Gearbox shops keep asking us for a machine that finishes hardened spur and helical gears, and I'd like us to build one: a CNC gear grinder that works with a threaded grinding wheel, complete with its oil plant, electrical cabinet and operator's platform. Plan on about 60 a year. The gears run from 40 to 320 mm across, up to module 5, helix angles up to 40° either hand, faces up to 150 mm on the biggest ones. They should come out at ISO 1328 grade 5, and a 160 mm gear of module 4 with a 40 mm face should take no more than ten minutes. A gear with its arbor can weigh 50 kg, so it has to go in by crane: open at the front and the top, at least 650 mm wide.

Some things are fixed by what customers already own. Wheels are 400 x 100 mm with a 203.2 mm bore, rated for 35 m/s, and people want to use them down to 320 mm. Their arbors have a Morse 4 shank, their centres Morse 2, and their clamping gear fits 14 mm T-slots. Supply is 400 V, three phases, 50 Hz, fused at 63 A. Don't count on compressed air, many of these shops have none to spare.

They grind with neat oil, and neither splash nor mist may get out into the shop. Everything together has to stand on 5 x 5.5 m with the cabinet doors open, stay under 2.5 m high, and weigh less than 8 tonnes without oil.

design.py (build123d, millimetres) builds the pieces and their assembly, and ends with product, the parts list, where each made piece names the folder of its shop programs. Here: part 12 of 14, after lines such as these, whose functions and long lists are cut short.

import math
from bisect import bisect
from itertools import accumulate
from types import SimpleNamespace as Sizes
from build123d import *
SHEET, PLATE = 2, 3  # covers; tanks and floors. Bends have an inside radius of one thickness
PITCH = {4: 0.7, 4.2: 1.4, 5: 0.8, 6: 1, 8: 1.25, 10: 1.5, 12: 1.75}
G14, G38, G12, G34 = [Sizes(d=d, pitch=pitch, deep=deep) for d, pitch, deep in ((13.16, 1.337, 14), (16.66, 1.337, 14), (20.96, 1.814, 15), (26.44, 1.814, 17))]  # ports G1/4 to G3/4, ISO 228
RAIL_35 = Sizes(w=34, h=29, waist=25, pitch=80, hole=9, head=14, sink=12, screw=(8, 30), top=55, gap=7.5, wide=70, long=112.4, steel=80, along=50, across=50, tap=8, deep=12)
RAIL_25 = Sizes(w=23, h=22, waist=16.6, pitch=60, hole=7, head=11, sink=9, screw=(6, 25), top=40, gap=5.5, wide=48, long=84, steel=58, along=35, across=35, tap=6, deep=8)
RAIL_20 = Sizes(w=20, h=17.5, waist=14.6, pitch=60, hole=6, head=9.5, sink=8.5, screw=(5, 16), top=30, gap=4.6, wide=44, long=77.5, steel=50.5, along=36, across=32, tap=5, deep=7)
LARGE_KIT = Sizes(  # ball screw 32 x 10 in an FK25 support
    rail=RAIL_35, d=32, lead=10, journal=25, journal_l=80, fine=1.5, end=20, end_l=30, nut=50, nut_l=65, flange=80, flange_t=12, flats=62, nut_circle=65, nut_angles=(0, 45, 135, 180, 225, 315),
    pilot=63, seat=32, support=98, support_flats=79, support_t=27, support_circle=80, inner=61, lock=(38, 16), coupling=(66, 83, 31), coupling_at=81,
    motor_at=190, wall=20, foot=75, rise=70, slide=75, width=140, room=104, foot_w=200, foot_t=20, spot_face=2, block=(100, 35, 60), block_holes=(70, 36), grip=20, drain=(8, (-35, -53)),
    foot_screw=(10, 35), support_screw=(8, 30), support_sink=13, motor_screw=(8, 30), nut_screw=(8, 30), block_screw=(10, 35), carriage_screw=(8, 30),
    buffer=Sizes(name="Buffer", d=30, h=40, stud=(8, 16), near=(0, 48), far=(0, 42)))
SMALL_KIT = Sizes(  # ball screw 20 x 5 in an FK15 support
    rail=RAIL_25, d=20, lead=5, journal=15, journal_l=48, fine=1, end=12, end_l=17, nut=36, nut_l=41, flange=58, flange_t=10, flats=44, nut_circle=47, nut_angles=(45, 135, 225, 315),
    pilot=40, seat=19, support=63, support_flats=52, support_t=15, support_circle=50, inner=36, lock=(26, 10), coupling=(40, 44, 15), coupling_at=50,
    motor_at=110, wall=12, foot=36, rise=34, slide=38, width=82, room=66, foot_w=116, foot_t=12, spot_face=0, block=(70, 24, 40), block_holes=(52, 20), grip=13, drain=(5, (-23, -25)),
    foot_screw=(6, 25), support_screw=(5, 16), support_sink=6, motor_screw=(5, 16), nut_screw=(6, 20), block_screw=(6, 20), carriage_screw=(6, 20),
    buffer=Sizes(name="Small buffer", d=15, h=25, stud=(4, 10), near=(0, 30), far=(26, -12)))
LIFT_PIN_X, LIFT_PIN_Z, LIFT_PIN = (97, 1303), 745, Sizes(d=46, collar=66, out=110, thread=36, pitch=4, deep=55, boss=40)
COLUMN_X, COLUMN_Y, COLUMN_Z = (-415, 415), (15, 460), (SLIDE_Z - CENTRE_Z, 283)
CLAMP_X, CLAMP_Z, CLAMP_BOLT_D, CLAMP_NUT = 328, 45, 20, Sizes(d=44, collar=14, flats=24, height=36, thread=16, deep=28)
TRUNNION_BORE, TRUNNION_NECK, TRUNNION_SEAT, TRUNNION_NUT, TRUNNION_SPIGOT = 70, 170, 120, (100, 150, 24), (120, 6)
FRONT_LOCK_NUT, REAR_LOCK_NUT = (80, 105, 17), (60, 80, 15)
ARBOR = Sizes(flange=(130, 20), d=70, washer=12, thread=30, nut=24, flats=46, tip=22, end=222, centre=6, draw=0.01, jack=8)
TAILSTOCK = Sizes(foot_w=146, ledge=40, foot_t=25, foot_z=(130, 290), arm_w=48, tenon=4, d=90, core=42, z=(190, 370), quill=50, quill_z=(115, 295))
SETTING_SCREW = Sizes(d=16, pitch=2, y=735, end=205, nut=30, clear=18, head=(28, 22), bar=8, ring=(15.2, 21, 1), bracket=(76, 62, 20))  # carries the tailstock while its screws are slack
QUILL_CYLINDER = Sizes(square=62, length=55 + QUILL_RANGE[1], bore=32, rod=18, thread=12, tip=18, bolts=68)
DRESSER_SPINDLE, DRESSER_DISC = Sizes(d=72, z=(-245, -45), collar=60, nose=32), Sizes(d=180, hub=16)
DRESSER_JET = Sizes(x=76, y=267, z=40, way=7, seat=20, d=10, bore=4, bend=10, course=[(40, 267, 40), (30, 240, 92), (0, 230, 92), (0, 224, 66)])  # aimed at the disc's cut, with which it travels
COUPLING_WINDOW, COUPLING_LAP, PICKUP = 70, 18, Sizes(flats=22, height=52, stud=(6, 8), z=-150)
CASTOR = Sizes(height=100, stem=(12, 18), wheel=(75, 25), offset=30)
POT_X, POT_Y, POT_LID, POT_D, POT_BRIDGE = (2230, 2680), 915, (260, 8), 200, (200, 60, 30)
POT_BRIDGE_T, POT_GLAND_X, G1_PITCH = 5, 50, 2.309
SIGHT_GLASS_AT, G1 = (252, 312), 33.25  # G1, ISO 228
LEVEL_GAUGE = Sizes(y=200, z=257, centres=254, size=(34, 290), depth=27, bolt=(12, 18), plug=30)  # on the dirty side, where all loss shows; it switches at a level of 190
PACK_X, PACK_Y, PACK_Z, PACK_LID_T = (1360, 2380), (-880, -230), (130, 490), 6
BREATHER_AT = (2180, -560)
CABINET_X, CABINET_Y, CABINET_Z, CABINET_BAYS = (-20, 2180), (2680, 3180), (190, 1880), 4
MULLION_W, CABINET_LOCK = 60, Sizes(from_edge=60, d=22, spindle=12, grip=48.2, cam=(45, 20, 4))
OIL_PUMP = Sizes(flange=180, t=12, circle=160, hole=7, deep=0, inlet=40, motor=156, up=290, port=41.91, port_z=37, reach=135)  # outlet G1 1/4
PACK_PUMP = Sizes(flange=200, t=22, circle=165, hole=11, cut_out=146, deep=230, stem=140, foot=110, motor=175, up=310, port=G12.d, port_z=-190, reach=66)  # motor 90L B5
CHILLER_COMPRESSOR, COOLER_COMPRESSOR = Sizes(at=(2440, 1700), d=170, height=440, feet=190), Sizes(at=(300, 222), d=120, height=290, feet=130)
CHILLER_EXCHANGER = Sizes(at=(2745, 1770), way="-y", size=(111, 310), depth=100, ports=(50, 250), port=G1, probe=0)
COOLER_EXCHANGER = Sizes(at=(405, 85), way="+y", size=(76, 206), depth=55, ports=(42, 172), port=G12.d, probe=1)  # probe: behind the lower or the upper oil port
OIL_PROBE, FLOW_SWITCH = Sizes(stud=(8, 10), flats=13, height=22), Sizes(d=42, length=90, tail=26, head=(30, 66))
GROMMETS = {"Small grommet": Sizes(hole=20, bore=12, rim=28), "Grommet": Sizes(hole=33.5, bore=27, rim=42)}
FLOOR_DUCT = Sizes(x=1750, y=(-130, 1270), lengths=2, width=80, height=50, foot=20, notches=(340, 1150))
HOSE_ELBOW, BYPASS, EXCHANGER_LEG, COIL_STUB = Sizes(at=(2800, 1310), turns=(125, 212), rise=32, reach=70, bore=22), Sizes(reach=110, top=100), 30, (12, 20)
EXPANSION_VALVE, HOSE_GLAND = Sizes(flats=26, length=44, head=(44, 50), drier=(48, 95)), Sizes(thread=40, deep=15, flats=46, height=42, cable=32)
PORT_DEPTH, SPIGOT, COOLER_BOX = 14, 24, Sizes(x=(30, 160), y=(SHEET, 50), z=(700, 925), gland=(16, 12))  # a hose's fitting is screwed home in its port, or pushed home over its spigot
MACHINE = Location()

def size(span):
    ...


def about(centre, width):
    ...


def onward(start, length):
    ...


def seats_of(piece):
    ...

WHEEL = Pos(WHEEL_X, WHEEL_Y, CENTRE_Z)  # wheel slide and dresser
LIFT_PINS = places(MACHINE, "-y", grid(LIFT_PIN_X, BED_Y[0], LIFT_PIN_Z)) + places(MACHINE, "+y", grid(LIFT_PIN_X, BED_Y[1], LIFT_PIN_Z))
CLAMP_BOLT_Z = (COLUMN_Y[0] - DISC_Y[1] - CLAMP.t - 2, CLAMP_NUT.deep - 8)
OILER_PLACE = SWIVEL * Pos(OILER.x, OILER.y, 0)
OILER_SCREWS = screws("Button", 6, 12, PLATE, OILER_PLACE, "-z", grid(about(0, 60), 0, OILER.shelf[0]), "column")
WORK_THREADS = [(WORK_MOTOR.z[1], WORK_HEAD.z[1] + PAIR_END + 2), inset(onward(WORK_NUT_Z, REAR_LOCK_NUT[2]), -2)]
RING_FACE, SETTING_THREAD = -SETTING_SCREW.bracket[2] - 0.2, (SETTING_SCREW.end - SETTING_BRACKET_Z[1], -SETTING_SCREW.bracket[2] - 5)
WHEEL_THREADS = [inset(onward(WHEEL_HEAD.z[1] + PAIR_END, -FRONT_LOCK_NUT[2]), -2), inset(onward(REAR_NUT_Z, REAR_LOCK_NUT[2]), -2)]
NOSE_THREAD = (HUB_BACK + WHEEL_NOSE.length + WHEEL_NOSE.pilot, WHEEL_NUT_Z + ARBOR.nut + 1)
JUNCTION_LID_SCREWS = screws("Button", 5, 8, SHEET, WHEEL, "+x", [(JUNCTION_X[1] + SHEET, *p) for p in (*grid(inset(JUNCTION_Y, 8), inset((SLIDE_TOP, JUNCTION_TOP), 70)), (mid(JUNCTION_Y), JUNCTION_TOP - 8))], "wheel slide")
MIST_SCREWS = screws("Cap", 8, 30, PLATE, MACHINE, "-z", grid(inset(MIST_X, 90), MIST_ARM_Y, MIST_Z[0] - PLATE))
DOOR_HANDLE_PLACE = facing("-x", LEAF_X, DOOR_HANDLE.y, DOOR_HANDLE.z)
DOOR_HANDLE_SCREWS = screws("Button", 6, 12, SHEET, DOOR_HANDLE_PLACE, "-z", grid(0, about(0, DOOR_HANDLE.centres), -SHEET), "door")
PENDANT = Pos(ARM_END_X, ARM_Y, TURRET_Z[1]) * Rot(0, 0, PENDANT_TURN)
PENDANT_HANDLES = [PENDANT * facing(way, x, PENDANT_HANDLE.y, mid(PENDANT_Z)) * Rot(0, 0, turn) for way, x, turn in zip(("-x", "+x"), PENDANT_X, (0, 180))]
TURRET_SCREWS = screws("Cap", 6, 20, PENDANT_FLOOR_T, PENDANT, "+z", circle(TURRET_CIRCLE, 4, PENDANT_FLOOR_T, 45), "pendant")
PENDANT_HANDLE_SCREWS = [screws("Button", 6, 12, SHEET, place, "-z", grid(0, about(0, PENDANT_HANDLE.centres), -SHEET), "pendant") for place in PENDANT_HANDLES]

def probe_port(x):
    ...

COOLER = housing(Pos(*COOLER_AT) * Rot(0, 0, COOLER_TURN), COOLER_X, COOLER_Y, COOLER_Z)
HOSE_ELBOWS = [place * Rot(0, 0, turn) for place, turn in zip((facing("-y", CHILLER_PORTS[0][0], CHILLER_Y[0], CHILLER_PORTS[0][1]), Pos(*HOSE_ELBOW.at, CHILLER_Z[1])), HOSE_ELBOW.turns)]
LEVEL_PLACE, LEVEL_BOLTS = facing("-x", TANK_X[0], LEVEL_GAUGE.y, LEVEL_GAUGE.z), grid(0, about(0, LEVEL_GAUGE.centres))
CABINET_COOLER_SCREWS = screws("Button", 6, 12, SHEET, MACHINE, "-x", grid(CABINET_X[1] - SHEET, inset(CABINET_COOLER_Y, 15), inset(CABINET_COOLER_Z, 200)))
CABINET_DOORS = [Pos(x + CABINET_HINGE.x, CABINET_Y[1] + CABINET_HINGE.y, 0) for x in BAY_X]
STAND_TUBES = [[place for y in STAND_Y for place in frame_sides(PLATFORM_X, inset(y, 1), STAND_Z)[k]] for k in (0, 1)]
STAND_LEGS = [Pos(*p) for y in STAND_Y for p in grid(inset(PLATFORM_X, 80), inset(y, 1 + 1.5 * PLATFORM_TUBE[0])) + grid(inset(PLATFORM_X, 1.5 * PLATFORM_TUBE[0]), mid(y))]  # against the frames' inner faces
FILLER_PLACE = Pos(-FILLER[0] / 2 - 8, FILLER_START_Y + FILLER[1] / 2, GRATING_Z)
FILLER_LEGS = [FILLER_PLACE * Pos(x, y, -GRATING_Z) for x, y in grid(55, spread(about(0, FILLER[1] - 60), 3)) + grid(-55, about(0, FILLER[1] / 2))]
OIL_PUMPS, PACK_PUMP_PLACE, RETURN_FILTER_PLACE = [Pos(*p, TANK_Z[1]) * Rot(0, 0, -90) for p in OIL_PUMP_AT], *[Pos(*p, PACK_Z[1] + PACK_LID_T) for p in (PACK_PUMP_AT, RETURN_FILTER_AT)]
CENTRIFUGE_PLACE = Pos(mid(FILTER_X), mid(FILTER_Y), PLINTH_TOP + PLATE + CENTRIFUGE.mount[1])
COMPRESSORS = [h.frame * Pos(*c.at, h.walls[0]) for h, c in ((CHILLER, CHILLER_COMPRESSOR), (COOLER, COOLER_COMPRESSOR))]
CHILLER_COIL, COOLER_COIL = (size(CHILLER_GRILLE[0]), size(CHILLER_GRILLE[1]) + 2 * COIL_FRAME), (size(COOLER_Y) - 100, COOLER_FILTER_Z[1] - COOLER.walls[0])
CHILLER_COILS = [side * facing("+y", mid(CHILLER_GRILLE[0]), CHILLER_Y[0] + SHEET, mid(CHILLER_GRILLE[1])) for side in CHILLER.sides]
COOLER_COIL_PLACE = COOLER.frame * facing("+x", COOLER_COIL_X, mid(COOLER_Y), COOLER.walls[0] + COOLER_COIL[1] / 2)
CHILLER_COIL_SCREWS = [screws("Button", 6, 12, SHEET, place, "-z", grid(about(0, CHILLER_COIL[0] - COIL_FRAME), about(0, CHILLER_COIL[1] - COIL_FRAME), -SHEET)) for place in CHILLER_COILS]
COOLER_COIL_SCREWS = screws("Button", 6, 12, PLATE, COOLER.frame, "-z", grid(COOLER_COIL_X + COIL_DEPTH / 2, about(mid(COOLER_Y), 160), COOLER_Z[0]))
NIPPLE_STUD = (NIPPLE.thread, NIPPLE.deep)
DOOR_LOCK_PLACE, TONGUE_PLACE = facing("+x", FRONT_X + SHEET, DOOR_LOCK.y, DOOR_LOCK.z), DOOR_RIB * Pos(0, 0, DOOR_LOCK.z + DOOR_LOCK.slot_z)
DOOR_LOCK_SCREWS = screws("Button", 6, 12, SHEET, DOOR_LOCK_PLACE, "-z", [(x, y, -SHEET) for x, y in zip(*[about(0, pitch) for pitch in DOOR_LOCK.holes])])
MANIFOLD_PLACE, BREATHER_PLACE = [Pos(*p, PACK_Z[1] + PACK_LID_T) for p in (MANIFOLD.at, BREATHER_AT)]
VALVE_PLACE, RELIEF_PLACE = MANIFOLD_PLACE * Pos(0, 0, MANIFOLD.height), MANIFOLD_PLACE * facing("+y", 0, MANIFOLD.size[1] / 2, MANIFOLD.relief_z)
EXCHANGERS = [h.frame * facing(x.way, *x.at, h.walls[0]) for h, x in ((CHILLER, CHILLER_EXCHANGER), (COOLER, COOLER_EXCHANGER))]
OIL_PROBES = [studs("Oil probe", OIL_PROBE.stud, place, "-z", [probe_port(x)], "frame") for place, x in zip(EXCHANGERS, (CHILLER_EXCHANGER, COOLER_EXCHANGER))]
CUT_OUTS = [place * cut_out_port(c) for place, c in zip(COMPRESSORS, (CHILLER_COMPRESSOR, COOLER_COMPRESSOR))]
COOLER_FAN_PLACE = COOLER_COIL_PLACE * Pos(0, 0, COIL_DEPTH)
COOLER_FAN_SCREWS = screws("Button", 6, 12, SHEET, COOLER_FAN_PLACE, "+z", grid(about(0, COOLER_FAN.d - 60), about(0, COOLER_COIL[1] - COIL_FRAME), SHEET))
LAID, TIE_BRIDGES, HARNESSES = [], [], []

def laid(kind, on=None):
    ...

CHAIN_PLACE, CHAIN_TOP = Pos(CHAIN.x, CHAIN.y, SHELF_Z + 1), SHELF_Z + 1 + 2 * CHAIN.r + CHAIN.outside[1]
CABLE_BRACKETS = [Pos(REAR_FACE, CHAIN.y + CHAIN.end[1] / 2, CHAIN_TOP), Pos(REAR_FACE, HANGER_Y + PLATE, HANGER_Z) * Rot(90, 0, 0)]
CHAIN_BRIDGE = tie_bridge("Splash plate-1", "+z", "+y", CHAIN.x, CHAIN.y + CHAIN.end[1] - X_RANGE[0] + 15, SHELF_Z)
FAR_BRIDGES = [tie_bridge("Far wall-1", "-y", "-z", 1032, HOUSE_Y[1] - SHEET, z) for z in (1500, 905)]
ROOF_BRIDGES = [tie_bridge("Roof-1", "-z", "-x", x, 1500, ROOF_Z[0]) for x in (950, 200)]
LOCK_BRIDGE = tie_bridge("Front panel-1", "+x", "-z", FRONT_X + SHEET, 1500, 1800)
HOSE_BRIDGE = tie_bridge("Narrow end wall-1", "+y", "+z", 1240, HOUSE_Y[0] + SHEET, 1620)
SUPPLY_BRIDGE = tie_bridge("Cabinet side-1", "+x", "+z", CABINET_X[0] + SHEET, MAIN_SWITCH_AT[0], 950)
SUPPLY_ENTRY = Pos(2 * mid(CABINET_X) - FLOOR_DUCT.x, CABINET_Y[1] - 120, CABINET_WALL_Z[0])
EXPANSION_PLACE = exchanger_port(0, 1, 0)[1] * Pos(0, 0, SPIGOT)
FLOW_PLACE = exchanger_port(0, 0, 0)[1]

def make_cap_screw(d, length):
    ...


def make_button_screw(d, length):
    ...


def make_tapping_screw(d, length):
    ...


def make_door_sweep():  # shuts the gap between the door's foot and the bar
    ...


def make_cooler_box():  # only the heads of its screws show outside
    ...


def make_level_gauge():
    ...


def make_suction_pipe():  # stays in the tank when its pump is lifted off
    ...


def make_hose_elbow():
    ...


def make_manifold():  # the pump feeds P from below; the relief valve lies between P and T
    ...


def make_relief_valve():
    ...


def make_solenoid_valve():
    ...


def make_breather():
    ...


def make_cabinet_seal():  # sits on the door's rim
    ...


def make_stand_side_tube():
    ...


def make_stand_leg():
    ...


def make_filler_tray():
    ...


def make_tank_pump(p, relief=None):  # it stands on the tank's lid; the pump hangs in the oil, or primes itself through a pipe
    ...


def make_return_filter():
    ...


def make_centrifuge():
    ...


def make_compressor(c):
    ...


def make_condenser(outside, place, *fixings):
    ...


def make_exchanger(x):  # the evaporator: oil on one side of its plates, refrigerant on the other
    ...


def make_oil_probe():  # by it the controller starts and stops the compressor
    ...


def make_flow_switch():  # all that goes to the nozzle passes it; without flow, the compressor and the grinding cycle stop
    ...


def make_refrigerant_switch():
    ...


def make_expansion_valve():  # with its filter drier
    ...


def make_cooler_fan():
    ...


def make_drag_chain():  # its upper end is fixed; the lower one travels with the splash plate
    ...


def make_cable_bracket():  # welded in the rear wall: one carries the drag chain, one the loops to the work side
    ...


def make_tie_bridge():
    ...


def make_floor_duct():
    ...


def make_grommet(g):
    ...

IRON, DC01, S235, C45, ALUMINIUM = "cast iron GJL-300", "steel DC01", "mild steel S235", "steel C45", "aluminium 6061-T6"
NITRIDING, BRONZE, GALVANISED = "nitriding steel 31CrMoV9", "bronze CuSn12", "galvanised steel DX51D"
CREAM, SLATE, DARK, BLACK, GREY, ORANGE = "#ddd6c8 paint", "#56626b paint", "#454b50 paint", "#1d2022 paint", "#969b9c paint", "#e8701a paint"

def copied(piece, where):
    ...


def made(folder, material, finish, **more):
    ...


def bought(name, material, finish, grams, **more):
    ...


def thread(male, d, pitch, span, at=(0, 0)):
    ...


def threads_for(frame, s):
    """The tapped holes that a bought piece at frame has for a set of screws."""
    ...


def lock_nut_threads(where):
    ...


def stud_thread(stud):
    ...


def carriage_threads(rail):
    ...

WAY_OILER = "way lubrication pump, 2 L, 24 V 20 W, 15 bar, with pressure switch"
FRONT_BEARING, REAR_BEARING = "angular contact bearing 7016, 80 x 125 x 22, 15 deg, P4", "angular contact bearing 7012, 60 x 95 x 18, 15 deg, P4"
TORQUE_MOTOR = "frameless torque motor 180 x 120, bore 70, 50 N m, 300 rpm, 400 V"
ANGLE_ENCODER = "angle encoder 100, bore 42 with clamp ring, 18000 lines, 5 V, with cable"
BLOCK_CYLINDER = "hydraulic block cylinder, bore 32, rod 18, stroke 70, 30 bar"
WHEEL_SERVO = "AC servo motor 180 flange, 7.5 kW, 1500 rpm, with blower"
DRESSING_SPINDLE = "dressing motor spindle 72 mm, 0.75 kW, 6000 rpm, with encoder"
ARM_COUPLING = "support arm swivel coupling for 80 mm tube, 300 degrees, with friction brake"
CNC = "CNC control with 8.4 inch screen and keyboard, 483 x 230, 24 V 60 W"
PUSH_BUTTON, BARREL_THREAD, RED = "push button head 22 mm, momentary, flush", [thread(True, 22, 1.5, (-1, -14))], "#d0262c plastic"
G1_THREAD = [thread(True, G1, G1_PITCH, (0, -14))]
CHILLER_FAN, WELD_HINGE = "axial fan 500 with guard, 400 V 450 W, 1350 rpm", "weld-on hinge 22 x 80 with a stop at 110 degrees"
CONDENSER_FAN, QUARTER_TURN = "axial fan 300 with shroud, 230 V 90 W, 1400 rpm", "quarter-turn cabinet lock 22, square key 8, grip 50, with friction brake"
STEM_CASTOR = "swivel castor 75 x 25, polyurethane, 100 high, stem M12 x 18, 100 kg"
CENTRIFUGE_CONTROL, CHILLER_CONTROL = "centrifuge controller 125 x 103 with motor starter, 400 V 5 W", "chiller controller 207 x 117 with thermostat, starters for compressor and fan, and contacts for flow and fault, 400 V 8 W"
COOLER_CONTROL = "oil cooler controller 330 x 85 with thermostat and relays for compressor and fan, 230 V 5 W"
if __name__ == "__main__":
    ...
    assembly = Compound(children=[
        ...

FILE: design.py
        *copied(make_stand_side_tube(), STAND_TUBES[1]),  # Stand side tube
        *copied(make_stand_leg(), STAND_LEGS + FILLER_LEGS),  # Stand leg
        FILLER_PLACE * make_filler_tray(),  # Filler tray-1
        *copied(make_tank_pump(OIL_PUMP, BYPASS), OIL_PUMPS),  # Oil pump
        *copied(make_suction_pipe(), OIL_PUMPS),  # Suction pipe
        LEVEL_PLACE * make_level_gauge(),  # Level gauge-1
        PACK_PUMP_PLACE * make_tank_pump(PACK_PUMP),  # Pack pump-1
        RETURN_FILTER_PLACE * make_return_filter(),  # Return filter-1
        CENTRIFUGE_PLACE * make_centrifuge(),  # Centrifuge-1
        COMPRESSORS[0] * make_compressor(CHILLER_COMPRESSOR),  # Chiller compressor-1
        COMPRESSORS[1] * make_compressor(COOLER_COMPRESSOR),  # Cooler compressor-1
        *copied(make_condenser(CHILLER_COIL, CHILLER_COILS[0], CHILLER_COIL_SCREWS[0]), CHILLER_COILS),  # Chiller condenser
        COOLER_COIL_PLACE * make_condenser(COOLER_COIL, COOLER_COIL_PLACE, COOLER_COIL_SCREWS, COOLER_FAN_SCREWS),  # Cooler condenser-1
        COOLER_FAN_PLACE * make_cooler_fan(),  # Cooler fan-1

        EXCHANGERS[0] * make_exchanger(CHILLER_EXCHANGER),  # Chiller exchanger-1
        EXCHANGERS[1] * make_exchanger(COOLER_EXCHANGER),  # Cooler exchanger-1
        FLOW_PLACE * make_flow_switch(),  # Flow switch-1
        *copied(make_oil_probe(), seats_of("Oil probe")),  # Oil probe
        *copied(make_refrigerant_switch(), CUT_OUTS),  # Refrigerant switch
        MANIFOLD_PLACE * make_manifold(),  # Manifold-1
        RELIEF_PLACE * make_relief_valve(),  # Relief valve-1
        VALVE_PLACE * make_solenoid_valve(),  # Quill valve-1
        BREATHER_PLACE * make_breather(),  # Breather-1
        *copied(make_cap_screw(8, 30), seats_of("Cap screw M8x30")),  # Cap screw M8x30
        *copied(make_cap_screw(10, 35), seats_of("Cap screw M10x35")),  # Cap screw M10x35
        *copied(make_cap_screw(6, 25), seats_of("Cap screw M6x25")),  # Cap screw M6x25
        *copied(make_cap_screw(5, 16), seats_of("Cap screw M5x16")),  # Cap screw M5x16
        *copied(make_cap_screw(6, 20), seats_of("Cap screw M6x20")),  # Cap screw M6x20
        *copied(make_button_screw(5, 8), seats_of("Button screw M5x8")),  # Button screw M5x8
        *copied(make_button_screw(6, 12), seats_of("Button screw M6x12")),  # Button screw M6x12
        *copied(make_cap_screw(12, 45), seats_of("Cap screw M12x45")),  # Cap screw M12x45
        *copied(make_tapping_screw(4.2, 13), seats_of("Tapping screw 4.2x13")),  # Tapping screw 4.2x13
        *copied(make_cap_screw(5, 35), seats_of("Cap screw M5x35")),  # Cap screw M5x35
        CHAIN_PLACE * make_drag_chain(),  # Drag chain-1
        *copied(make_cable_bracket(), CABLE_BRACKETS),  # Cable bracket
        *copied(make_tie_bridge(), [bridge.place for bridge in TIE_BRIDGES]),  # Tie bridge
        *copied(make_grommet(GROMMETS["Small grommet"]), [mark.place for mark in laid("Small grommet")]),  # Small grommet
        *copied(make_grommet(GROMMETS["Grommet"]), [mark.place for mark in laid("Grommet")]),  # Grommet
        *copied(make_floor_duct(), [Pos(FLOOR_DUCT.x, k * size(FLOOR_DUCT.y), 0) for k in range(FLOOR_DUCT.lengths)]),  # Floor duct
        *copied(make_hose_elbow(), HOSE_ELBOWS),  # Hose elbow
        COOLER.frame * make_cooler_box(),  # Cooler box-1
        MACHINE * make_door_sweep(),  # Door sweep-1
        *copied(make_cabinet_seal(), CABINET_DOORS),  # Cabinet seal
        EXPANSION_PLACE * make_expansion_valve(),  # Expansion valve-1
    ])

    product = {
        "name": "CNC worm wheel gear grinding machine",
        "yearly": 60,
        "pieces": {
            "Bed": made("bed", IRON, SLATE, threads=[{"male": False, "d": LIFT_PIN.thread, "pitch": 4, "from": tuple(p.position), "to": tuple((p * Pos(0, 0, -70)).position)} for p in LIFT_PINS]),
            "Levelling wedge": bought("levelling wedge 250 x 160 x 72, 8000 kg", "cast iron", DARK, 15840),
            "Lifting pin": made("lifting_pin", C45, SLATE, threads=[thread(True, LIFT_PIN.thread, 4, (0, -LIFT_PIN.deep))]),
            "Small bed cover": made("small_bed_cover", S235, SLATE),
            "Upper bed cover": made("upper_bed_cover", S235, SLATE),
            "Lower bed cover": made("lower_bed_cover", S235, SLATE),
            "Name plate": made("name_plate", "aluminium 5052-H32", "aluminium"),
            "Service socket": bought("twin service socket with flaps, 230 V 10 A", "PA6", "black plastic", 180),
            "Side bed cover": made("side_bed_cover", DC01, SLATE),
            "Gutter": made("gutter", DC01, "#a9a597 paint"),
            "Drain flange": made("drain_flange", S235, SLATE),
            "Drain pipe": made("drain_pipe", S235, SLATE),
            "Drain O-ring": {"bought": "ORING 90x3", "material": "rubber NBR"},
            "X rail": bought("profile rail and carriage 35, standard, 880 long, 49.5 kN, with oil inlet", "bearing steel", "ground steel", 5540),
            "X carriage": bought("profile rail and carriage 35, standard, 880 long, 49.5 kN, with oil inlet", "bearing steel", "ground steel", 1450, threads=carriage_threads(RAIL_35)),
            "Motor bracket": made("motor_bracket", IRON, GREY),
            "Nut bracket": made("nut_bracket", C45, "blackened steel"),
            "X ball screw": bought("heavy ball screw and nut 32 x 10, ground, thread 410, 48 kN", "bearing steel", "bright steel", 2810, threads=[thread(True, LARGE_KIT.journal, LARGE_KIT.fine, (-LARGE_KIT.journal_l, 1 - LARGE_KIT.inner))]),
            "X ball nut": bought("heavy ball screw and nut 32 x 10, ground, thread 410, 48 kN", "bearing steel", "grey steel", 827),
            "Feed support": bought("flanged fixed-end bearing unit for a ball screw, bore 25, pilot 63", C45, "blackened steel", 960),
            "Feed support rings": bought("flanged fixed-end bearing unit for a ball screw, bore 25, pilot 63", "bearing steel", "ground steel", 164),
            "Feed lock nut": bought("precision lock nut M25 x 1.5", C45, "blackened steel", 78, threads=[thread(False, LARGE_KIT.journal, LARGE_KIT.fine, (0, LARGE_KIT.lock[1]))]),
            "Feed coupling": bought("bellows coupling with clamp hubs, 60 N m, 66 x 83, bores 22 and 20", "aluminium hubs, stainless steel bellows", "aluminium", 562),
            "Feed motor": bought("AC servo motor 130 flange, 1.5 kW, 2000 rpm, absolute encoder, plain shaft", "aluminium and steel", "black paint", 5829),
            "Feed motor shaft": bought("AC servo motor 130 flange, 1.5 kW, 2000 rpm, absolute encoder, plain shaft", C45, "steel", 690),
            "YZ rail": bought("profile rail and carriage 35, standard, 800 long, 49.5 kN, with oil inlet", "bearing steel", "ground steel", 5040),
            "YZ carriage": bought("profile rail and carriage 35, standard, 800 long, 49.5 kN, with oil inlet", "bearing steel", "ground steel", 1450, threads=carriage_threads(RAIL_35)),
            "Y ball screw": bought("heavy ball screw and nut 32 x 10, ground, thread 240, 48 kN", "bearing steel", "bright steel", 1830, threads=[thread(True, LARGE_KIT.journal, LARGE_KIT.fine, (-LARGE_KIT.journal_l, 1 - LARGE_KIT.inner))]),
            "Y ball nut": bought("heavy ball screw and nut 32 x 10, ground, thread 240, 48 kN", "bearing steel", "grey steel", 827),
            "Z ball screw": bought("heavy ball screw and nut 32 x 10, ground, thread 340, 48 kN", "bearing steel", "bright steel", 2400, threads=[thread(True, LARGE_KIT.journal, LARGE_KIT.fine, (-LARGE_KIT.journal_l, 1 - LARGE_KIT.inner))]),
            "Z ball nut": bought("heavy ball screw and nut 32 x 10, ground, thread 340, 48 kN", "bearing steel", "grey steel", 827),
            "Z motor": bought("AC servo motor 130 flange, 3 kW, 2000 rpm, brake, plain shaft", "aluminium and steel", "black paint", 11734),
            "Z motor shaft": bought("AC servo motor 130 flange, 3 kW, 2000 rpm, brake, plain shaft", C45, "steel", 950),
            "U rail": bought("profile rail and carriage 25, standard, 460 long, 26.5 kN, with oil cartridge", "bearing steel", "ground steel", 1477),
            "U carriage": bought("profile rail and carriage 25, standard, 460 long, 26.5 kN, with oil cartridge", "bearing steel", "ground steel", 510, threads=carriage_threads(RAIL_25)),
            "Small motor bracket": made("small_motor_bracket", C45, "blackened steel"),
            "Small nut bracket": made("small_nut_bracket", C45, "blackened steel"),
            "U ball screw": bought("ball screw and nut 20 x 5, ground, thread 245 long, 15.2 kN, with oil cartridge", "bearing steel", "bright steel", 632, threads=[thread(True, SMALL_KIT.journal, SMALL_KIT.fine, (-SMALL_KIT.journal_l, 1 - SMALL_KIT.inner))]),
            "U ball nut": bought("ball screw and nut 20 x 5, ground, thread 245 long, 15.2 kN, with oil cartridge", "bearing steel", "grey steel", 338),
            "Dresser feed support": bought("flanged fixed-end bearing unit for a ball screw, bore 15, pilot 40", C45, "blackened steel", 228),
            "Dresser feed support rings": bought("flanged fixed-end bearing unit for a ball screw, bore 15, pilot 40", "bearing steel", "ground steel", 37),
            "Dresser feed lock nut": bought("precision lock nut M15 x 1", C45, "blackened steel", 27, threads=[thread(False, SMALL_KIT.journal, SMALL_KIT.fine, (0, SMALL_KIT.lock[1]))]),
            "Dresser feed coupling": bought("bellows coupling with clamp hubs, 10 N m, 40 x 44, bores 14 and 12", "aluminium hubs, stainless steel bellows", "aluminium", 110),
            "Dresser feed motor": bought("AC servo motor 60 flange, 0.4 kW, 3000 rpm, absolute encoder, plain shaft", "aluminium and steel", "black paint", 1131),
            "Dresser feed motor shaft": bought("AC servo motor 60 flange, 0.4 kW, 3000 rpm, absolute encoder, plain shaft", C45, "steel", 169),
            "V rail": bought("profile rail and carriage 25, standard, 280 long, 26.5 kN, with oil cartridge", "bearing steel", "ground steel", 899),
            "V carriage": bought("profile rail and carriage 25, standard, 280 long, 26.5 kN, with oil cartridge", "bearing steel", "ground steel", 510, threads=carriage_threads(RAIL_25)),
            "V ball screw": bought("ball screw and nut 20 x 5, ground, thread 153 long, 15.2 kN, with oil cartridge", "bearing steel", "bright steel", 454, threads=[thread(True, SMALL_KIT.journal, SMALL_KIT.fine, (-SMALL_KIT.journal_l, 1 - SMALL_KIT.inner))]),
            "V ball nut": bought("ball screw and nut 20 x 5, ground, thread 153 long, 15.2 kN, with oil cartridge", "bearing steel", "grey steel", 338),
            "Tail bracket": made("tail_bracket", C45, "blackened steel"),
            "Tail bearing inner": {"bought": "BEARING 6204"},
            "Tail bearing outer": {"bought": "BEARING 6204"},
            "Buffer": bought("stop buffer 30 x 40 with stud M8, NBR on a steel plate", "rubber NBR", "black rubber", 48, threads=stud_thread(LARGE_KIT.buffer.stud)),
            "Small buffer": bought("stop buffer 15 x 25 with stud M4, NBR on a steel plate", "rubber NBR", "black rubber", 8, threads=stud_thread(SMALL_KIT.buffer.stud)),
            "Overtravel sensor": bought("inductive sensor, block 40 x 26 x 12, flush, 2 mm, PNP normally closed, 24 V, plug M8", "PBT", "#e8701a plastic", 25),
            "Oil distributor": bought("progressive oil distributor, five outlets of 0.1 cm3, with fittings for 4 mm tube", "steel", "zinc steel", 480),
            "Way cover": bought("bellows way cover 720 x 80, 10 folds, 46 to 326 long, flanges for bonding", "polyester fabric", "black rubber", 900, flexible=True),
            "Way cover plate": made("way_cover_plate", DC01, GREY),
            "Way cover frame": made("way_cover_frame", S235, GREY),
            "Rear way cover": bought("bellows way cover 760 x 142, 5 folds, 28 to 315 long, flanges for bonding", "polyester fabric", "black rubber", 950, flexible=True),
            "Rear cover plate": made("rear_cover_plate", DC01, GREY),
            "Stroke cover": bought("flat concertina cover 316 x 20, 7 folds, 26 to 245 long, ends for bonding", "polyester fabric", "black rubber", 110, flexible=True),
            "Stroke cover tray": made("stroke_cover_tray", DC01, GREY),
            "Bracket plug": made("bracket_plug", "rubber NBR", "black rubber"),
            "Column": made("column", IRON, CREAM),
            "Column lid": made("column_lid", S235, "#80726a paint"),
            "Way skirt": made("way_skirt", S235, CREAM),
            "Drip skirt": made("drip_skirt", DC01, GREY),
            "Chart plate": made("chart_plate", "aluminium 5052-H32", "aluminium"),
            "Cap flange": made("cap_flange", S235, CREAM),
            "Cap shell": made("cap_shell", DC01, CREAM),
            "Cap end": made("cap_end", DC01, CREAM),
            "Front swivel bush": made("front_swivel_bush", BRONZE, "bronze"),
            "Rear swivel bush": made("rear_swivel_bush", BRONZE, "bronze"),
            "Swivel": made("swivel", IRON, GREY),
            "Trunnion": made("trunnion", C45, "ground steel", threads=[thread(True, TRUNNION_NUT[0], 2, onward(COLUMN_Y[0] - 4, -TRUNNION_NUT[2]))]),
            "Trunnion nut": bought("precision lock nut M100 x 2", C45, "blackened steel", 1750, threads=[thread(False, TRUNNION_NUT[0], 2, (0, TRUNNION_NUT[2]))]),
            "Worm wheel": made("worm_wheel", BRONZE, "bronze"),
            "Swivel worm": made("swivel_worm", "alloy steel 42CrMo4", "steel"),
            "Worm shaft": made("worm_shaft", C45, "steel"),
            "Setting wheel": made("setting_wheel", C45, "steel"),
            "Setting pinion": made("setting_pinion", C45, "steel"),
            "Cross pin": {"bought": "ISO2338 6x40"},
            "Setting shaft": made("setting_shaft", C45, "steel"),
            "Handwheel": made("handwheel", ALUMINIUM, "#8b8c82 paint", inside="#30332e paint"),
            "Handwheel washer": made("handwheel_washer", C45, "steel"),
            "Worm shaft plug": made("worm_shaft_plug", C45, CREAM),
            "Swivel clamp": made("swivel_clamp", C45, "blackened steel", threads=[thread(False, CLAMP_BOLT_D, 2.5, (30, 60))]),
            "Clamp bolt": made("clamp_bolt", "alloy steel 42CrMo4", "blackened steel", threads=[thread(True, CLAMP_BOLT_D, 2.5, onward(CLAMP_BOLT_Z[0], 36)), thread(True, CLAMP_NUT.thread, 2, (-4, CLAMP_BOLT_Z[1]))]),
            "Clamp nut": made("clamp_nut", C45, "nickel", threads=[thread(False, CLAMP_NUT.thread, 2, (0, CLAMP_NUT.deep - 4))]),
            "Helix scale": made("helix_scale", "stainless steel 304", "stainless steel"),
            "Grease nipple": bought("cone grease nipple M6 x 1, straight, hexagon 7", "zinc steel", "zinc steel", 3.1, threads=stud_thread(NIPPLE_STUD)),
            "Oiler shelf": made("oiler_shelf", DC01, CREAM),
            "Way oiler pump": bought(WAY_OILER, "aluminium", "aluminium", 2520, threads=threads_for(OILER_PLACE, OILER_SCREWS)),
            "Way oiler bowl": bought(WAY_OILER, "PA6", "#b9772f plastic", 330),
            "Work slide": made("work_slide", IRON, GREY),
            "Way shield": made("way_shield", DC01, GREY),
            "Work head": made("work_head", IRON, GREY),
            "Gland M16": {"bought": "GLAND M16"},
            "Dowel": {"bought": "ISO2338 10x40"},
            "Work spindle": made("work_spindle", NITRIDING, "ground steel", threads=lock_nut_threads(WORK_THREADS)),
            "Nose cap": made("nose_cap", C45, "blackened steel"),
            "Nose seal": bought("rotary shaft seal 95 x 110 x 9, type A, FKM", "rubber FKM", "black rubber", 38),
            "Cap O-ring": {"bought": "ORING 145x3", "material": "rubber NBR"},
            "Work flinger": made("work_flinger", C45, "blackened steel"),
            "Front bearing outer": bought(FRONT_BEARING, "bearing steel 100Cr6", "ground steel", 387),
            "Front bearing inner": bought(FRONT_BEARING, "bearing steel 100Cr6", "ground steel", 473),
            "Rear bearing outer": bought(REAR_BEARING, "bearing steel 100Cr6", "ground steel", 184),
            "Rear bearing inner": bought(REAR_BEARING, "bearing steel 100Cr6", "ground steel", 226),
            "Front lock nut": bought("precision lock nut M80 x 2", C45, "blackened steel", 430, threads=[thread(False, 80, 2, (0, FRONT_LOCK_NUT[2]))]),
            "Work head cover": made("work_head_cover", C45, "blackened steel"),
            "Work motor stator": bought(TORQUE_MOTOR, "electrical steel and copper", "black paint", 10500),
            "Work motor rotor": bought(TORQUE_MOTOR, "steel and magnets", "nickel", 5200),
            "Work encoder": bought(ANGLE_ENCODER, "aluminium", "aluminium", 640),
            "Work encoder hub": bought(ANGLE_ENCODER, "stainless steel", "steel", 160),
            "Encoder cap": made("encoder_cap", ALUMINIUM, "aluminium"),
            "Sensor holder": made("sensor_holder", ALUMINIUM, "aluminium"),
            "Tooth sensor": bought("inductive tooth sensor, plain tube 12 x 160, IP68, PNP, 24 V, plug M12", "stainless steel", "stainless steel", 75),
            "Arbor key": bought("hardened parallel key 12 x 8 x 32, round ends", C45, "steel", 22),
            "Arbor": made("arbor", "case-hardening steel 20MnCr5", "ground steel"),
            "Work gear": made("work_gear", "case-hardening steel 16MnCr5", "bright steel"),
            "Arbor washer": made("arbor_washer", C45, "ground steel"),
            "Arbor nut": bought("hardened fixture nut M30 x 2", C45, "blackened steel", 210, threads=[thread(False, ARBOR.thread, 2, (0, ARBOR.nut))]),
            "Tailstock": made("tailstock", IRON, GREY, threads=[thread(False, SETTING_SCREW.d, SETTING_SCREW.pitch, onward(TAILSTOCK.foot_z[1] - 6, -SETTING_SCREW.nut), (0, SETTING_SCREW.y))]),
            "T-nut": made("t_nut", C45, "blackened steel"),
            "Setting screw bracket": made("setting_screw_bracket", C45, "blackened steel"),
            "Setting screw": made("setting_screw", C45, "blackened steel", threads=[thread(True, SETTING_SCREW.d, SETTING_SCREW.pitch, SETTING_THREAD)]),
            "Retaining ring": bought("retaining ring DIN 471 16 x 1", "spring steel", "blackened steel", 1, flexible=True),
            "Quill": made("quill", NITRIDING, "ground steel"),
            "Quill wiper": bought("metal-cased rod wiper 50 x 58 x 5, NBR", "rubber NBR", "black rubber", 9),
            "Live centre": bought("live centre MT2, 60 degrees", "bearing steel", "ground steel", 420),
            "Quill cylinder": bought(BLOCK_CYLINDER, C45, "blackened steel", 2100),
            "Quill rod": bought(BLOCK_CYLINDER, C45, "chrome", 250, threads=[thread(True, 12, PITCH[12], onward(TAILSTOCK.quill_z[1] - TAILSTOCK.z[1], -QUILL_CYLINDER.tip))]),
            "Wheel slide": made("wheel_slide", IRON, CREAM),
            "Wheel head": made("wheel_head", IRON, CREAM),
            "Coupling lid": made("coupling_lid", DC01, CREAM),
            "Vibration pickup": bought("piezo accelerometer 100 mV/g, stud M6, plug M12, IP68", "stainless steel", "stainless steel", 90, threads=stud_thread(PICKUP.stud)),
            "Wheel spindle": made("wheel_spindle", NITRIDING, "ground steel", threads=[thread(True, ARBOR.thread, 2, NOSE_THREAD), *lock_nut_threads(WHEEL_THREADS)]),
            "Rear lock nut": bought("precision lock nut M60 x 2", C45, "blackened steel", 230, threads=[thread(False, 60, 2, (0, REAR_LOCK_NUT[2]))]),
            "Wheel coupling": bought("bellows coupling with clamp hubs, 150 N m, 81 x 95, bores 42 and 38", "aluminium hubs, stainless steel bellows", "aluminium", 957),
            "Wheel motor": bought(WHEEL_SERVO, "aluminium and steel", "#27506e paint", 27500),
            "Wheel motor shaft": bought(WHEEL_SERVO, C45, "steel", 3900),
            "Wheel hub": made("wheel_hub", C45, "ground steel"),
            "Wheel flange": made("wheel_flange", C45, "ground steel"),
            "Balancing weight": made("balancing_weight", C45, "blackened steel"),
            "Wheel flinger": made("wheel_flinger", C45, "blackened steel"),
            "Grinding wheel": bought("vitrified alumina grinding worm 400 x 100 x 203.2, module 4, 35 m/s, blotters", "alumina", "#d9a3a8 paint", 18500),
            "Wheel guard": made("wheel_guard", "cast steel", ORANGE),
            "Wheel guard cover": made("wheel_guard_cover", DC01, ORANGE),
            "Oil nozzle": made("oil_nozzle", ALUMINIUM, "aluminium"),
            "Splash plate": made("splash_plate", DC01, CREAM),
            "Front splash cheek": made("front_splash_cheek", DC01, CREAM),
            "Rear splash cheek": made("rear_splash_cheek", DC01, CREAM),
            "Motor shutter": made("motor_shutter", DC01, CREAM),
            "Junction box": bought("steel terminal box 335 x 382 x 120, IP65, foamed-in NBR lid gasket, 20 terminals, four multi-hole glands", "mild steel", CREAM, 4700, threads=threads_for(WHEEL, JUNCTION_LID_SCREWS)),
            "Junction lid": made("junction_lid", DC01, CREAM),
            "Dresser saddle": made("dresser_saddle", IRON, GREY),
            "Saddle apron": made("saddle_apron", DC01, GREY),
            "Dresser head": made("dresser_head", "cast steel", GREY),
            "Dresser jet": bought("bendable coolant pipe 10 x 150, bore 4, G1/4", "copper", "nickel", 90,
                                  threads=[{"male": True, "d": G14.d, "pitch": G14.pitch, "from": (DRESSER_JET.x, DRESSER_JET.y, DRESSER_JET.z), "to": (DRESSER_JET.x + 10, DRESSER_JET.y, DRESSER_JET.z)}]),
            "Dresser visor": made("dresser_visor", DC01, GREY),
            "Dressing spindle": bought(DRESSING_SPINDLE, "steel", "bright steel", 3900),
            "Dressing shaft": bought(DRESSING_SPINDLE, "steel", "ground steel", 1900, threads=[thread(True, ARBOR.thread, 2, onward(DRESSER_DISC.hub / 2 - 1, ARBOR.nut + 1))]),
            "Dressing disc": bought("diamond dressing disc 180 x 16 x 32, 20 degree flanks", "steel", "nickel", 2400),
            "Wide end wall": made("wide_end_wall", DC01, CREAM),
            "Narrow end wall": made("narrow_end_wall", DC01, CREAM),
            "Column wing": made("column_wing", DC01, CREAM),
            "Wall jamb": made("wall_jamb", DC01, CREAM),
            "Front column cover": bought("flat concertina cover 640 x 27, 5 folds, 20 to 135 long, ends for bonding", "polyester fabric", CREAM, 160, flexible=True),
            "Rear column cover": bought("flat concertina cover 640 x 27, 5 folds, 20 to 135 long, ends for bonding", "polyester fabric", CREAM, 160, flexible=True),
            "Rear wall": made("rear_wall", DC01, CREAM),
            "Lintel": made("lintel", S235, CREAM),
            "Far wall": made("far_wall", DC01, CREAM),
            "Front panel": made("front_panel", DC01, CREAM),
            "Front cheek": made("front_cheek", DC01, CREAM),
            "Edge rib": made("edge_rib", DC01, CREAM),
            "Rear roof cross tube": made("rear_roof_cross_tube", S235, CREAM),
            "Rear roof side tube": made("rear_roof_side_tube", S235, CREAM),
            "Front roof cross tube": made("front_roof_cross_tube", S235, CREAM),
            "Front roof side tube": made("front_roof_side_tube", S235, CREAM),
            "Roof": made("roof", DC01, CREAM),
            "Roof duct": made("roof_duct", DC01, CREAM),
            "Post": made("post", S235, CREAM),
            "Post foot": made("post_foot", S235, CREAM),
            "Post cap": made("post_cap", DC01, CREAM),
            "Cable bridge": made("cable_bridge", S235, CREAM),
            "Bridge flange": made("bridge_flange", DC01, CREAM),
            "Bridge seal": bought("split cable entry seal for an opening of 84 x 126, with inserts, IP54", "rubber NBR", "black rubber", 150),
            "Mist duct wall": made("mist_duct_wall", DC01, CREAM),
            "Mist duct lid": made("mist_duct_lid", DC01, CREAM),
            "Mist strap": made("mist_strap", S235, CREAM),
            "Mist arm": made("mist_arm", DC01, DARK),
            "Drip tray": made("drip_tray", DC01, CREAM),
            "Mist collector": bought("electrostatic oil mist collector, 1000 m3/h, 400 V 0.55 kW, with flow switch", "mild steel", "#dcdcd6 paint", 52000, threads=threads_for(MACHINE, MIST_SCREWS)),
            "Door bar": made("door_bar", S235, "#77786f paint"),
            "Door rail": bought("profile rail and carriage 20, standard, 1220 long, 17.8 kN", "bearing steel", "ground steel", 2696),
            "Door carriage": bought("profile rail and carriage 20, standard, 1220 long, 17.8 kN", "bearing steel", "ground steel", 300, threads=carriage_threads(RAIL_20)),
            "Door leaf": made("door_leaf", DC01, CREAM),
            "Door roof": made("door_roof", DC01, CREAM),
            "Door end": made("door_end", DC01, CREAM),
            "Window pane": bought("machine safety window, hard-coated polycarbonate 6 mm, 580 x 635", "PC", "clear", 2630),
            "Window trim": bought("window edge strip 12 x 4, NBR", "rubber NBR", "#5d5c55 plastic", 125),
            "Door handle": bought("bow handle 160, bar 16, M6", "aluminium", BLACK, 130, threads=threads_for(DOOR_HANDLE_PLACE, DOOR_HANDLE_SCREWS)),
            "Door lock": bought("guard locking safety switch 40 x 190, 24 V 8 W, 2 NC, plug M12", "PA66", RED, 480, threads=threads_for(DOOR_LOCK_PLACE, DOOR_LOCK_SCREWS)),
            "Door tongue": bought("angled tongue for a guard lock, 18 x 58", "stainless steel", "stainless steel", 55),
            "Work lamp": bought("LED machine lamp 500, IP67, 24 V 18 W, plug M12", "aluminium", "aluminium", 700),
            "Rod bracket": made("rod_bracket", S235, CREAM),
            "Door rod": made("door_rod", C45, "chrome"),
            "Rod guide": made("rod_guide", "acetal (POM)", "black plastic"),
            "Feed box": made("feed_box", IRON, SLATE),
            "Feed shaft": made("feed_shaft", C45, "steel"),
            "Feed dial": made("feed_dial", ALUMINIUM, "aluminium"),
            "Feed encoder": bought("hollow shaft encoder 58, bore 12 with clamp ring, 100 pulses, 5 V", "aluminium", "aluminium", 240),
            "Feed encoder hub": bought("hollow shaft encoder 58, bore 12 with clamp ring, 100 pulses, 5 V", "stainless steel", "steel", 60),
            "Terminal box": bought("die-cast terminal box 170 x 85 x 65 with two glands, IP66", "aluminium", GREY, 650),
            "Arm bracket": made("arm_bracket", "ductile iron", BLACK),
            "Arm fork": made("arm_fork", "ductile iron", CREAM),
            "Large pin": {"bought": "ISO2338 20x45"},
            "Arm tube": made("arm_tube", S235, CREAM),
            "Arm elbow": made("arm_elbow", "aluminium A356", CREAM),
            "Arm riser": made("arm_riser", S235, CREAM),
            "Swivel coupling": bought(ARM_COUPLING, "aluminium", CREAM, 900),
            "Swivel coupling top": bought(ARM_COUPLING, "aluminium", CREAM, 800, threads=threads_for(PENDANT, TURRET_SCREWS)),
            "Pendant side": made("pendant_side", DC01, CREAM),
            "Pendant top": made("pendant_top", DC01, CREAM),
            "Pendant floor": made("pendant_floor", S235, CREAM),
            "Pendant corner": made("pendant_corner", S235, DARK),
            "Pendant back": made("pendant_back", DC01, CREAM),
            "Pendant handle": bought("tubular handle 590, bar 22, M6", "aluminium", "aluminium", 420, threads=threads_for(PENDANT_HANDLES[0], PENDANT_HANDLE_SCREWS[0])),
            "Button panel": made("button_panel", "aluminium 5052-H32", BLACK),
            "Top panel": made("top_panel", "aluminium 5052-H32", "#26302f paint"),
            "Load meter": bought("edgewise load meter 58 x 24, 0 to 10 V", "ABS", "black plastic", 47, inside="#c9b48c plastic"),
            "Balancer display": bought("wheel balancing controller 205 x 105, 24 V 15 W", "ABS", "#8f928c plastic", 900, inside="#22282a plastic"),
            "CNC unit": bought(CNC, "aluminium and ABS", "#26262a plastic", 3900),
            "CNC keys": bought(CNC, "ABS", "#dcd8c4 plastic", 160),
            "CNC screen": bought(CNC, "glass", "#3c4458 plastic", 115),
            "CNC side strip": bought(CNC, "ABS", "#b3202f plastic", 8),
            "Red button": bought(PUSH_BUTTON + ", red", "zinc", RED, 14.5, threads=BARREL_THREAD),
            "Green button": bought(PUSH_BUTTON + ", green", "zinc", "#1fa15c plastic", 14.5, threads=BARREL_THREAD),
            "Yellow button": bought(PUSH_BUTTON + ", yellow", "zinc", "#e8c21a plastic", 14.5, threads=BARREL_THREAD),
            "Selector": bought("selector switch head 22 mm, three positions", "zinc", "nickel", 28, threads=BARREL_THREAD),
            "Key switch": bought("key switch head 22 mm, two positions", "zinc", "nickel", 40, threads=BARREL_THREAD),
            "Emergency stop": bought("emergency stop head 22 mm, 40 mm mushroom, twist release", "PA6", RED, 28, threads=BARREL_THREAD),
            "Contact block": bought("fixing collar 22 mm with two contact blocks, 10 A", "PA66", "grey plastic", 33, threads=[thread(False, 22, 1.5, (-PLATE, -16))]),
            "Green lamp": bought("snap-in pilot lamp 16 mm, green, 24 V 0.4 W", "PC", "#22d05a plastic", 9),
            "Red lamp": bought("snap-in pilot lamp 16 mm, red, 24 V 0.4 W", "PC", RED, 9),
            "Amber lamp": bought("snap-in pilot lamp 16 mm, amber, 24 V 0.4 W", "PC", "#e39a1c plastic", 9),
            "Hand unit": bought("hand-held pulse generator with magnet back, 100 pulses, 5 V", "ABS", "black plastic", 450),
            "Castor": bought(STEM_CASTOR, "mild steel and polyurethane", "dark grey plastic", 340, threads=[thread(True, CASTOR.stem[0], PITCH[12], onward(CASTOR.height, CASTOR.stem[1]))]),
            "Cooler skid": made("cooler_skid", DC01, BLACK),
            "Cooler floor": made("cooler_floor", DC01, BLACK),
            "Cooler side": made("cooler_side", DC01, CREAM),
            "Cooler front": made("cooler_front", DC01, CREAM),
            "Cooler back": made("cooler_back", DC01, CREAM),
            "Cooler lid": made("cooler_lid", DC01, CREAM),
            "Cooler cover": made("cooler_cover", DC01, CREAM),
            "Rating plate": made("rating_plate", "aluminium 5052-H32", "#57544a paint"),
            "Cooler filter": bought("framed air filter mesh 390 x 455 x 6", "PP", "black plastic", 260),
            "Cooler display": bought(COOLER_CONTROL, "ABS", "#8f948c plastic", 720, inside="#4a504c plastic"),
            "Tank skid": made("tank_skid", DC01, BLACK),
            "Tank": made("tank", DC01, DARK),
            "Low tank end": made("low_tank_end", DC01, DARK),
            "High tank end": made("high_tank_end", DC01, DARK),
            "Tank top": made("tank_top", DC01, DARK),
            "Sight glass": bought("oil sight glass G1", "aluminium", DARK, 60, threads=G1_THREAD),
            "Drain plug": bought("weld-on drain socket G3/4 with plug DIN 910 and sealing ring", "mild steel", "zinc steel", 160),
            "Pot lid": made("pot_lid", S235, DARK, threads=[thread(False, HOSE_GLAND.thread, 1.5, (0, POT_LID[1]), (POT_GLAND_X, 0))]),
            "Filter basket": bought("flanged strainer basket 194 x 430, mesh 100 micron, with inlet diffuser", "stainless steel", "stainless steel", 3600),
            "Tank baffle": made("tank_baffle", DC01, DARK),
            "Pot bridge": made("pot_bridge", DC01, GREY),
            "Gland M40": bought("gland M40 x 1.5, long thread, for cables and hoses of 24 to 32 mm, NBR insert", "brass", "nickel", 170, threads=[thread(True, HOSE_GLAND.thread, 1.5, (0, -HOSE_GLAND.deep))]),
            "Gland nut M40": bought("gland lock nut M40 x 1.5", "brass", "nickel", 25, threads=[thread(False, HOSE_GLAND.thread, 1.5, (0, 5))]),
            "Back nut": bought("back nut G1", "brass", "brass", 40, threads=[thread(False, G1, G1_PITCH, (0, 8))]),
            "Plinth wall": made("plinth_wall", DC01, CREAM),
            "Plinth hose wall": made("plinth_hose_wall", DC01, CREAM),
            "Plinth back": made("plinth_back", DC01, CREAM),
            "Filter floor": made("filter_floor", DC01, CREAM),
            "Centrifuge bearer": made("centrifuge_bearer", S235, CREAM),
            "Filter side": made("filter_side", DC01, CREAM),
            "Filter front": made("filter_front", DC01, CREAM),
            "Filter back": made("filter_back", DC01, CREAM),
            "Filter window": made("filter_window", "acrylic", "#3a3833 plastic"),
            "Filter lid": made("filter_lid", DC01, CREAM),
            "Filter cover": made("filter_cover", DC01, CREAM),
            "Filter control cover": made("filter_control_cover", DC01, CREAM),
            "Filter display": bought(CENTRIFUGE_CONTROL, "ABS", "#2f4450 plastic", 360, inside="#7d8d98 plastic"),
            "Isolator knob": bought("isolator handle 66 x 66, red, lockable, 22 mm", "PA6", "#a5222a plastic", 70, threads=BARREL_THREAD),
            "Isolator": bought("switch disconnector, 3 poles and earth terminal, 25 A 400 V, for a 22 mm handle", "PA66", "grey plastic", 130, threads=[thread(False, 22, 1.5, (-SHEET, -16))]),
            "Chiller skid": made("chiller_skid", DC01, BLACK),
            "Chiller floor": made("chiller_floor", DC01, BLACK),
            "Chiller side": made("chiller_side", DC01, CREAM),
            "Chiller front": made("chiller_front", DC01, CREAM),
            "Chiller back": made("chiller_back", DC01, CREAM),
            "Chiller lid": made("chiller_lid", DC01, CREAM),
            "Chiller cover": made("chiller_cover", DC01, CREAM),
            "Chiller control cover": made("chiller_control_cover", DC01, CREAM),
            "Chiller display": bought(CHILLER_CONTROL, "ABS", "#3d403c plastic", 568, inside="#5b6670 plastic"),
            "Chiller fan": bought(CHILLER_FAN, "mild steel", BLACK, 9500),
            "Eye bolt": bought("eye bolt DIN580 M12, 340 kg, steel C15E, zinc-plated", "steel", "zinc steel", 180, threads=[thread(True, 12, PITCH[12], (0, -20.5))]),
            "Lifting lug": made("lifting_lug", S235, CREAM),
            "Nut M12": {"bought": "ISO4032 M12"},
            "Pack skid": made("pack_skid", DC01, SLATE),
            "Pack tank": made("pack_tank", DC01, SLATE),
            "Pack tank end": made("pack_tank_end", DC01, SLATE),
            "Pack lid": made("pack_lid", S235, SLATE, threads=[thread(False, G1, G1_PITCH, onward(PACK_Z[1], PACK_LID_T), BREATHER_AT)]),
            "Pack hood": made("pack_hood", DC01, SLATE),
            "Pack hood end": made("pack_hood_end", DC01, SLATE),

            "Pack valve wall": made("pack_valve_wall", DC01, SLATE),
            "Pack gauge": bought("panel pressure gauge 100, 0 to 60 bar, G1/4", "stainless steel", "stainless steel", 600),
            "Pressure switch": bought("hydraulic pressure switch, 5 to 50 bar, 24 V", "aluminium", "aluminium", 480, threads=[thread(False, 6, PITCH[6], (0, 13), (x, 0)) for x in about(0, 30)]),
            "Long cabinet plinth": made("long_cabinet_plinth", DC01, DARK),
            "Short cabinet plinth": made("short_cabinet_plinth", DC01, DARK),
            "Cabinet floor": made("cabinet_floor", DC01, DARK, threads=[thread(False, HOSE_GLAND.thread, 1.5, onward(CABINET_Z[0], PLATE), tuple(SUPPLY_ENTRY.position)[:2])]),
            "Cabinet back": made("cabinet_back", DC01, CREAM),
            "Cabinet side": made("cabinet_side", DC01, CREAM),
            "Cabinet cooler side": made("cabinet_cooler_side", DC01, CREAM),
            "Cabinet mullion": made("cabinet_mullion", DC01, CREAM),
            "Cabinet roof": made("cabinet_roof", DC01, CREAM),
            "Cabinet top box": made("cabinet_top_box", DC01, CREAM),
            "Cabinet hood": made("cabinet_hood", DC01, CREAM),
            "Cabinet cooler": bought("cabinet air conditioner, half sunk, 1500 W of cooling, 230 V 700 W", "mild steel", "#dcdcd6 paint", 42000, threads=threads_for(MACHINE, CABINET_COOLER_SCREWS)),
            "Cabinet lock": bought(QUARTER_TURN, "zinc", "chrome", 100, threads=[thread(True, CABINET_LOCK.d, 1.5, (0, SHEET + 6))]),
            "Cabinet lock cam": bought(QUARTER_TURN, "mild steel", "zinc steel", 80),
            "Cabinet lock nut": bought("thin nut M22 x 1.5", "brass", "nickel", 10, threads=[thread(False, CABINET_LOCK.d, 1.5, (0, 5))]),
            "Main switch": bought("switch disconnector, 3 poles and earth terminal, 63 A 400 V, for a 22 mm handle", "PA66", "grey plastic", 320, threads=[thread(False, 22, 1.5, (-SHEET, -16))]),
            "Switchgear plate": made("switchgear_plate", GALVANISED, "zinc steel"),
            "Drive plate": made("drive_plate", GALVANISED, "zinc steel"),
            "Wire duct": bought("slotted wiring duct 60 x 80 x 800 with lid and push rivets", "PVC", "grey plastic", 500),
            "DIN rail": bought("mounting rail TS 35 x 7.5 x 700", "mild steel", "zinc steel", 260),
            "Drive breaker": bought("circuit breaker C40, 3 poles, 400 V", "PA66", "white plastic", 380),
            "Feeder breaker": bought("circuit breaker C10, 3 poles, 400 V", "PA66", "white plastic", 350),
            "Control breaker": bought("circuit breaker D10, 2 poles, 400 V", "PA66", "white plastic", 240),
            "Residual breaker": bought("residual current circuit breaker C10, 30 mA, 2 poles, 230 V", "PA66", "white plastic", 250),
            "DC breaker": bought("electronic circuit breaker 24 V, six channels, set to 2, 6, 2, 3, 6 and 6 A", "PA66", "grey plastic", 200),
            "Motor starter": bought("direct starter, protective breaker with contactor and trip contact, to 4 A 400 V, coil 24 V 4 W", "PA66", "grey plastic", 690),
            "Line contactor": bought("contactor, 3 poles, 40 A 400 V, coil 24 V 6 W, with mirror contact", "PA66", "grey plastic", 1100),
            "Power supply": bought("rail power supply 230 V to 24 V 20 A", "aluminium", "aluminium", 1300),
            "Safety relay": bought("safety relay for stops, guard lock and standstill, 2 channels, delayed contacts, 24 V 5 W", "PA66", "yellow plastic", 600),
            "PLC": bought("PLC, 48 inputs and 32 outputs, 24 V 12 W", "ABS", "dark grey plastic", 700),
            "Dresser inverter": bought("frequency inverter for a rail, 0.75 kW 400 V, safe torque off", "ABS", "dark grey plastic", 1400),
            "Power terminals": bought("terminal strip: three line blocks 25 mm2 80 A, 31 ways 10 mm2, earth ways on the rail", "PA66", "grey plastic", 450),
            "Earth terminals": bought("earth terminal strip, 6 ways, 16 mm2, bonded to the rail", "PA66", "#9ab52c plastic", 560),
            "Control terminals": bought("terminal strip, 58 ways with jumpers, 4 mm2, 24 A, earth ways on the rail", "PA66", "grey plastic", 414),
            "Line module": bought("servo line module with filter and braking resistor, 16 kW, 400 V to 600 V DC", "aluminium", DARK, 10300),
            "B drive module": bought("servo drive module, one axis, 30 A, 600 V DC, safe torque off", "aluminium", DARK, 7900),
            "CZ drive module": bought("servo drive module, two axes, 18 A each, 600 V DC, brake output, safe torque off", "aluminium", DARK, 7700),
            "XY drive module": bought("servo drive module, two axes, 9 A each, 600 V DC, safe torque off", "aluminium", DARK, 4700),
            "UV drive module": bought("servo drive module, two axes, 3 A each, 600 V DC, safe torque off", "aluminium", DARK, 4700),
            "Transformer": bought("control transformer 400 V to 230 V, 3000 VA", "steel and copper", GREY, 32000),
            "Hinge pin half": bought(WELD_HINGE, "mild steel", CREAM, 85),
            "Cabinet door": made("cabinet_door", DC01, CREAM),
            "Hinge socket half": bought(WELD_HINGE, "mild steel", CREAM, 60),
            "Grating": bought("moulded GRP grating, mesh 38, 38 high, 1223 x 919", "glass fibre polyester", "#616966 plastic", 21800),
            "Filler grating": bought("moulded GRP grating, mesh 38, 38 high, 159 x 2401", "glass fibre polyester", "#56574f plastic", 7800),
            "Stand cross tube": made("stand_cross_tube", S235, GREY),
            "Stand side tube": made("stand_side_tube", S235, GREY),
            "Stand leg": made("stand_leg", S235, GREY),
            "Filler tray": made("filler_tray", DC01, GREY),
            "Oil pump": bought("self-priming grinding oil pump 100 L/min, 3 bar, with sealed suction flange and relief valve, 400 V 1100 W", "cast iron and aluminium", GREY, 18000),
            "Suction pipe": made("suction_pipe", S235, DARK),
            "Level gauge": bought("oil level gauge 254 with low-level switch, 24 V, hollow bolts M12 with seals", "aluminium", "aluminium", 420,
                                  threads=[thread(True, LEVEL_GAUGE.bolt[0], PITCH[12], (0, -LEVEL_GAUGE.bolt[1]), p) for p in LEVEL_BOLTS]),
            "Flow switch": bought("piston flow switch for oil G1, set to 60 L/min, 24 V, with hose tail", "brass", "nickel", 900, threads=[thread(False, G1, G1_PITCH, (0, SPIGOT))]),
            "Oil probe": bought("screw-in oil temperature probe Pt100, M8", "stainless steel", "stainless steel", 25, threads=stud_thread(OIL_PROBE.stud)),
            "Refrigerant switch": bought("binary refrigerant pressure switch, opens over 28 and under 2 bar, solder stem 6", "brass", "grey plastic", 60),
            "Pack pump": bought("gear pump set 11 cm3 with bell housing and motor, 16 L/min, 400 V 1500 W", "cast iron and aluminium", GREY, 21000),
            "Return filter": bought("return line filter for a tank, 60 L/min, 10 micron, G3/4", "aluminium", "aluminium", 900),
            "Centrifuge": bought("grinding oil centrifuge with motor and rubber mounts, 100 L/min, 400 V 1500 W", "mild steel", GREY, 110000),
            "Chiller compressor": bought("hermetic scroll compressor, 9 kW of cooling, 400 V 3000 W", "mild steel", BLACK, 32000),
            "Cooler compressor": bought("hermetic rotary compressor, 2 kW of cooling, 230 V 700 W", "mild steel", BLACK, 12000),
            "Cooler fan": bought(CONDENSER_FAN, "mild steel", BLACK, 4300),
            "Chiller exchanger": bought("brazed plate heat exchanger 111 x 310, 40 plates, 9 kW, G1, with probe pocket, on a foot", "stainless steel", "stainless steel", 6500,
                                        threads=[*threads_for(EXCHANGERS[0], OIL_PROBES[0]), thread(True, G1, G1_PITCH, onward(CHILLER_EXCHANGER.depth / 2, SPIGOT), probe_port(CHILLER_EXCHANGER))]),
            "Cooler exchanger": bought("brazed plate heat exchanger 76 x 206, 20 plates, 2 kW, G1/2, with probe pocket, on a foot", "stainless steel", "stainless steel", 1600,
                                       threads=threads_for(EXCHANGERS[1], OIL_PROBES[1])),
            "Manifold": made("manifold", C45, "blackened steel"),
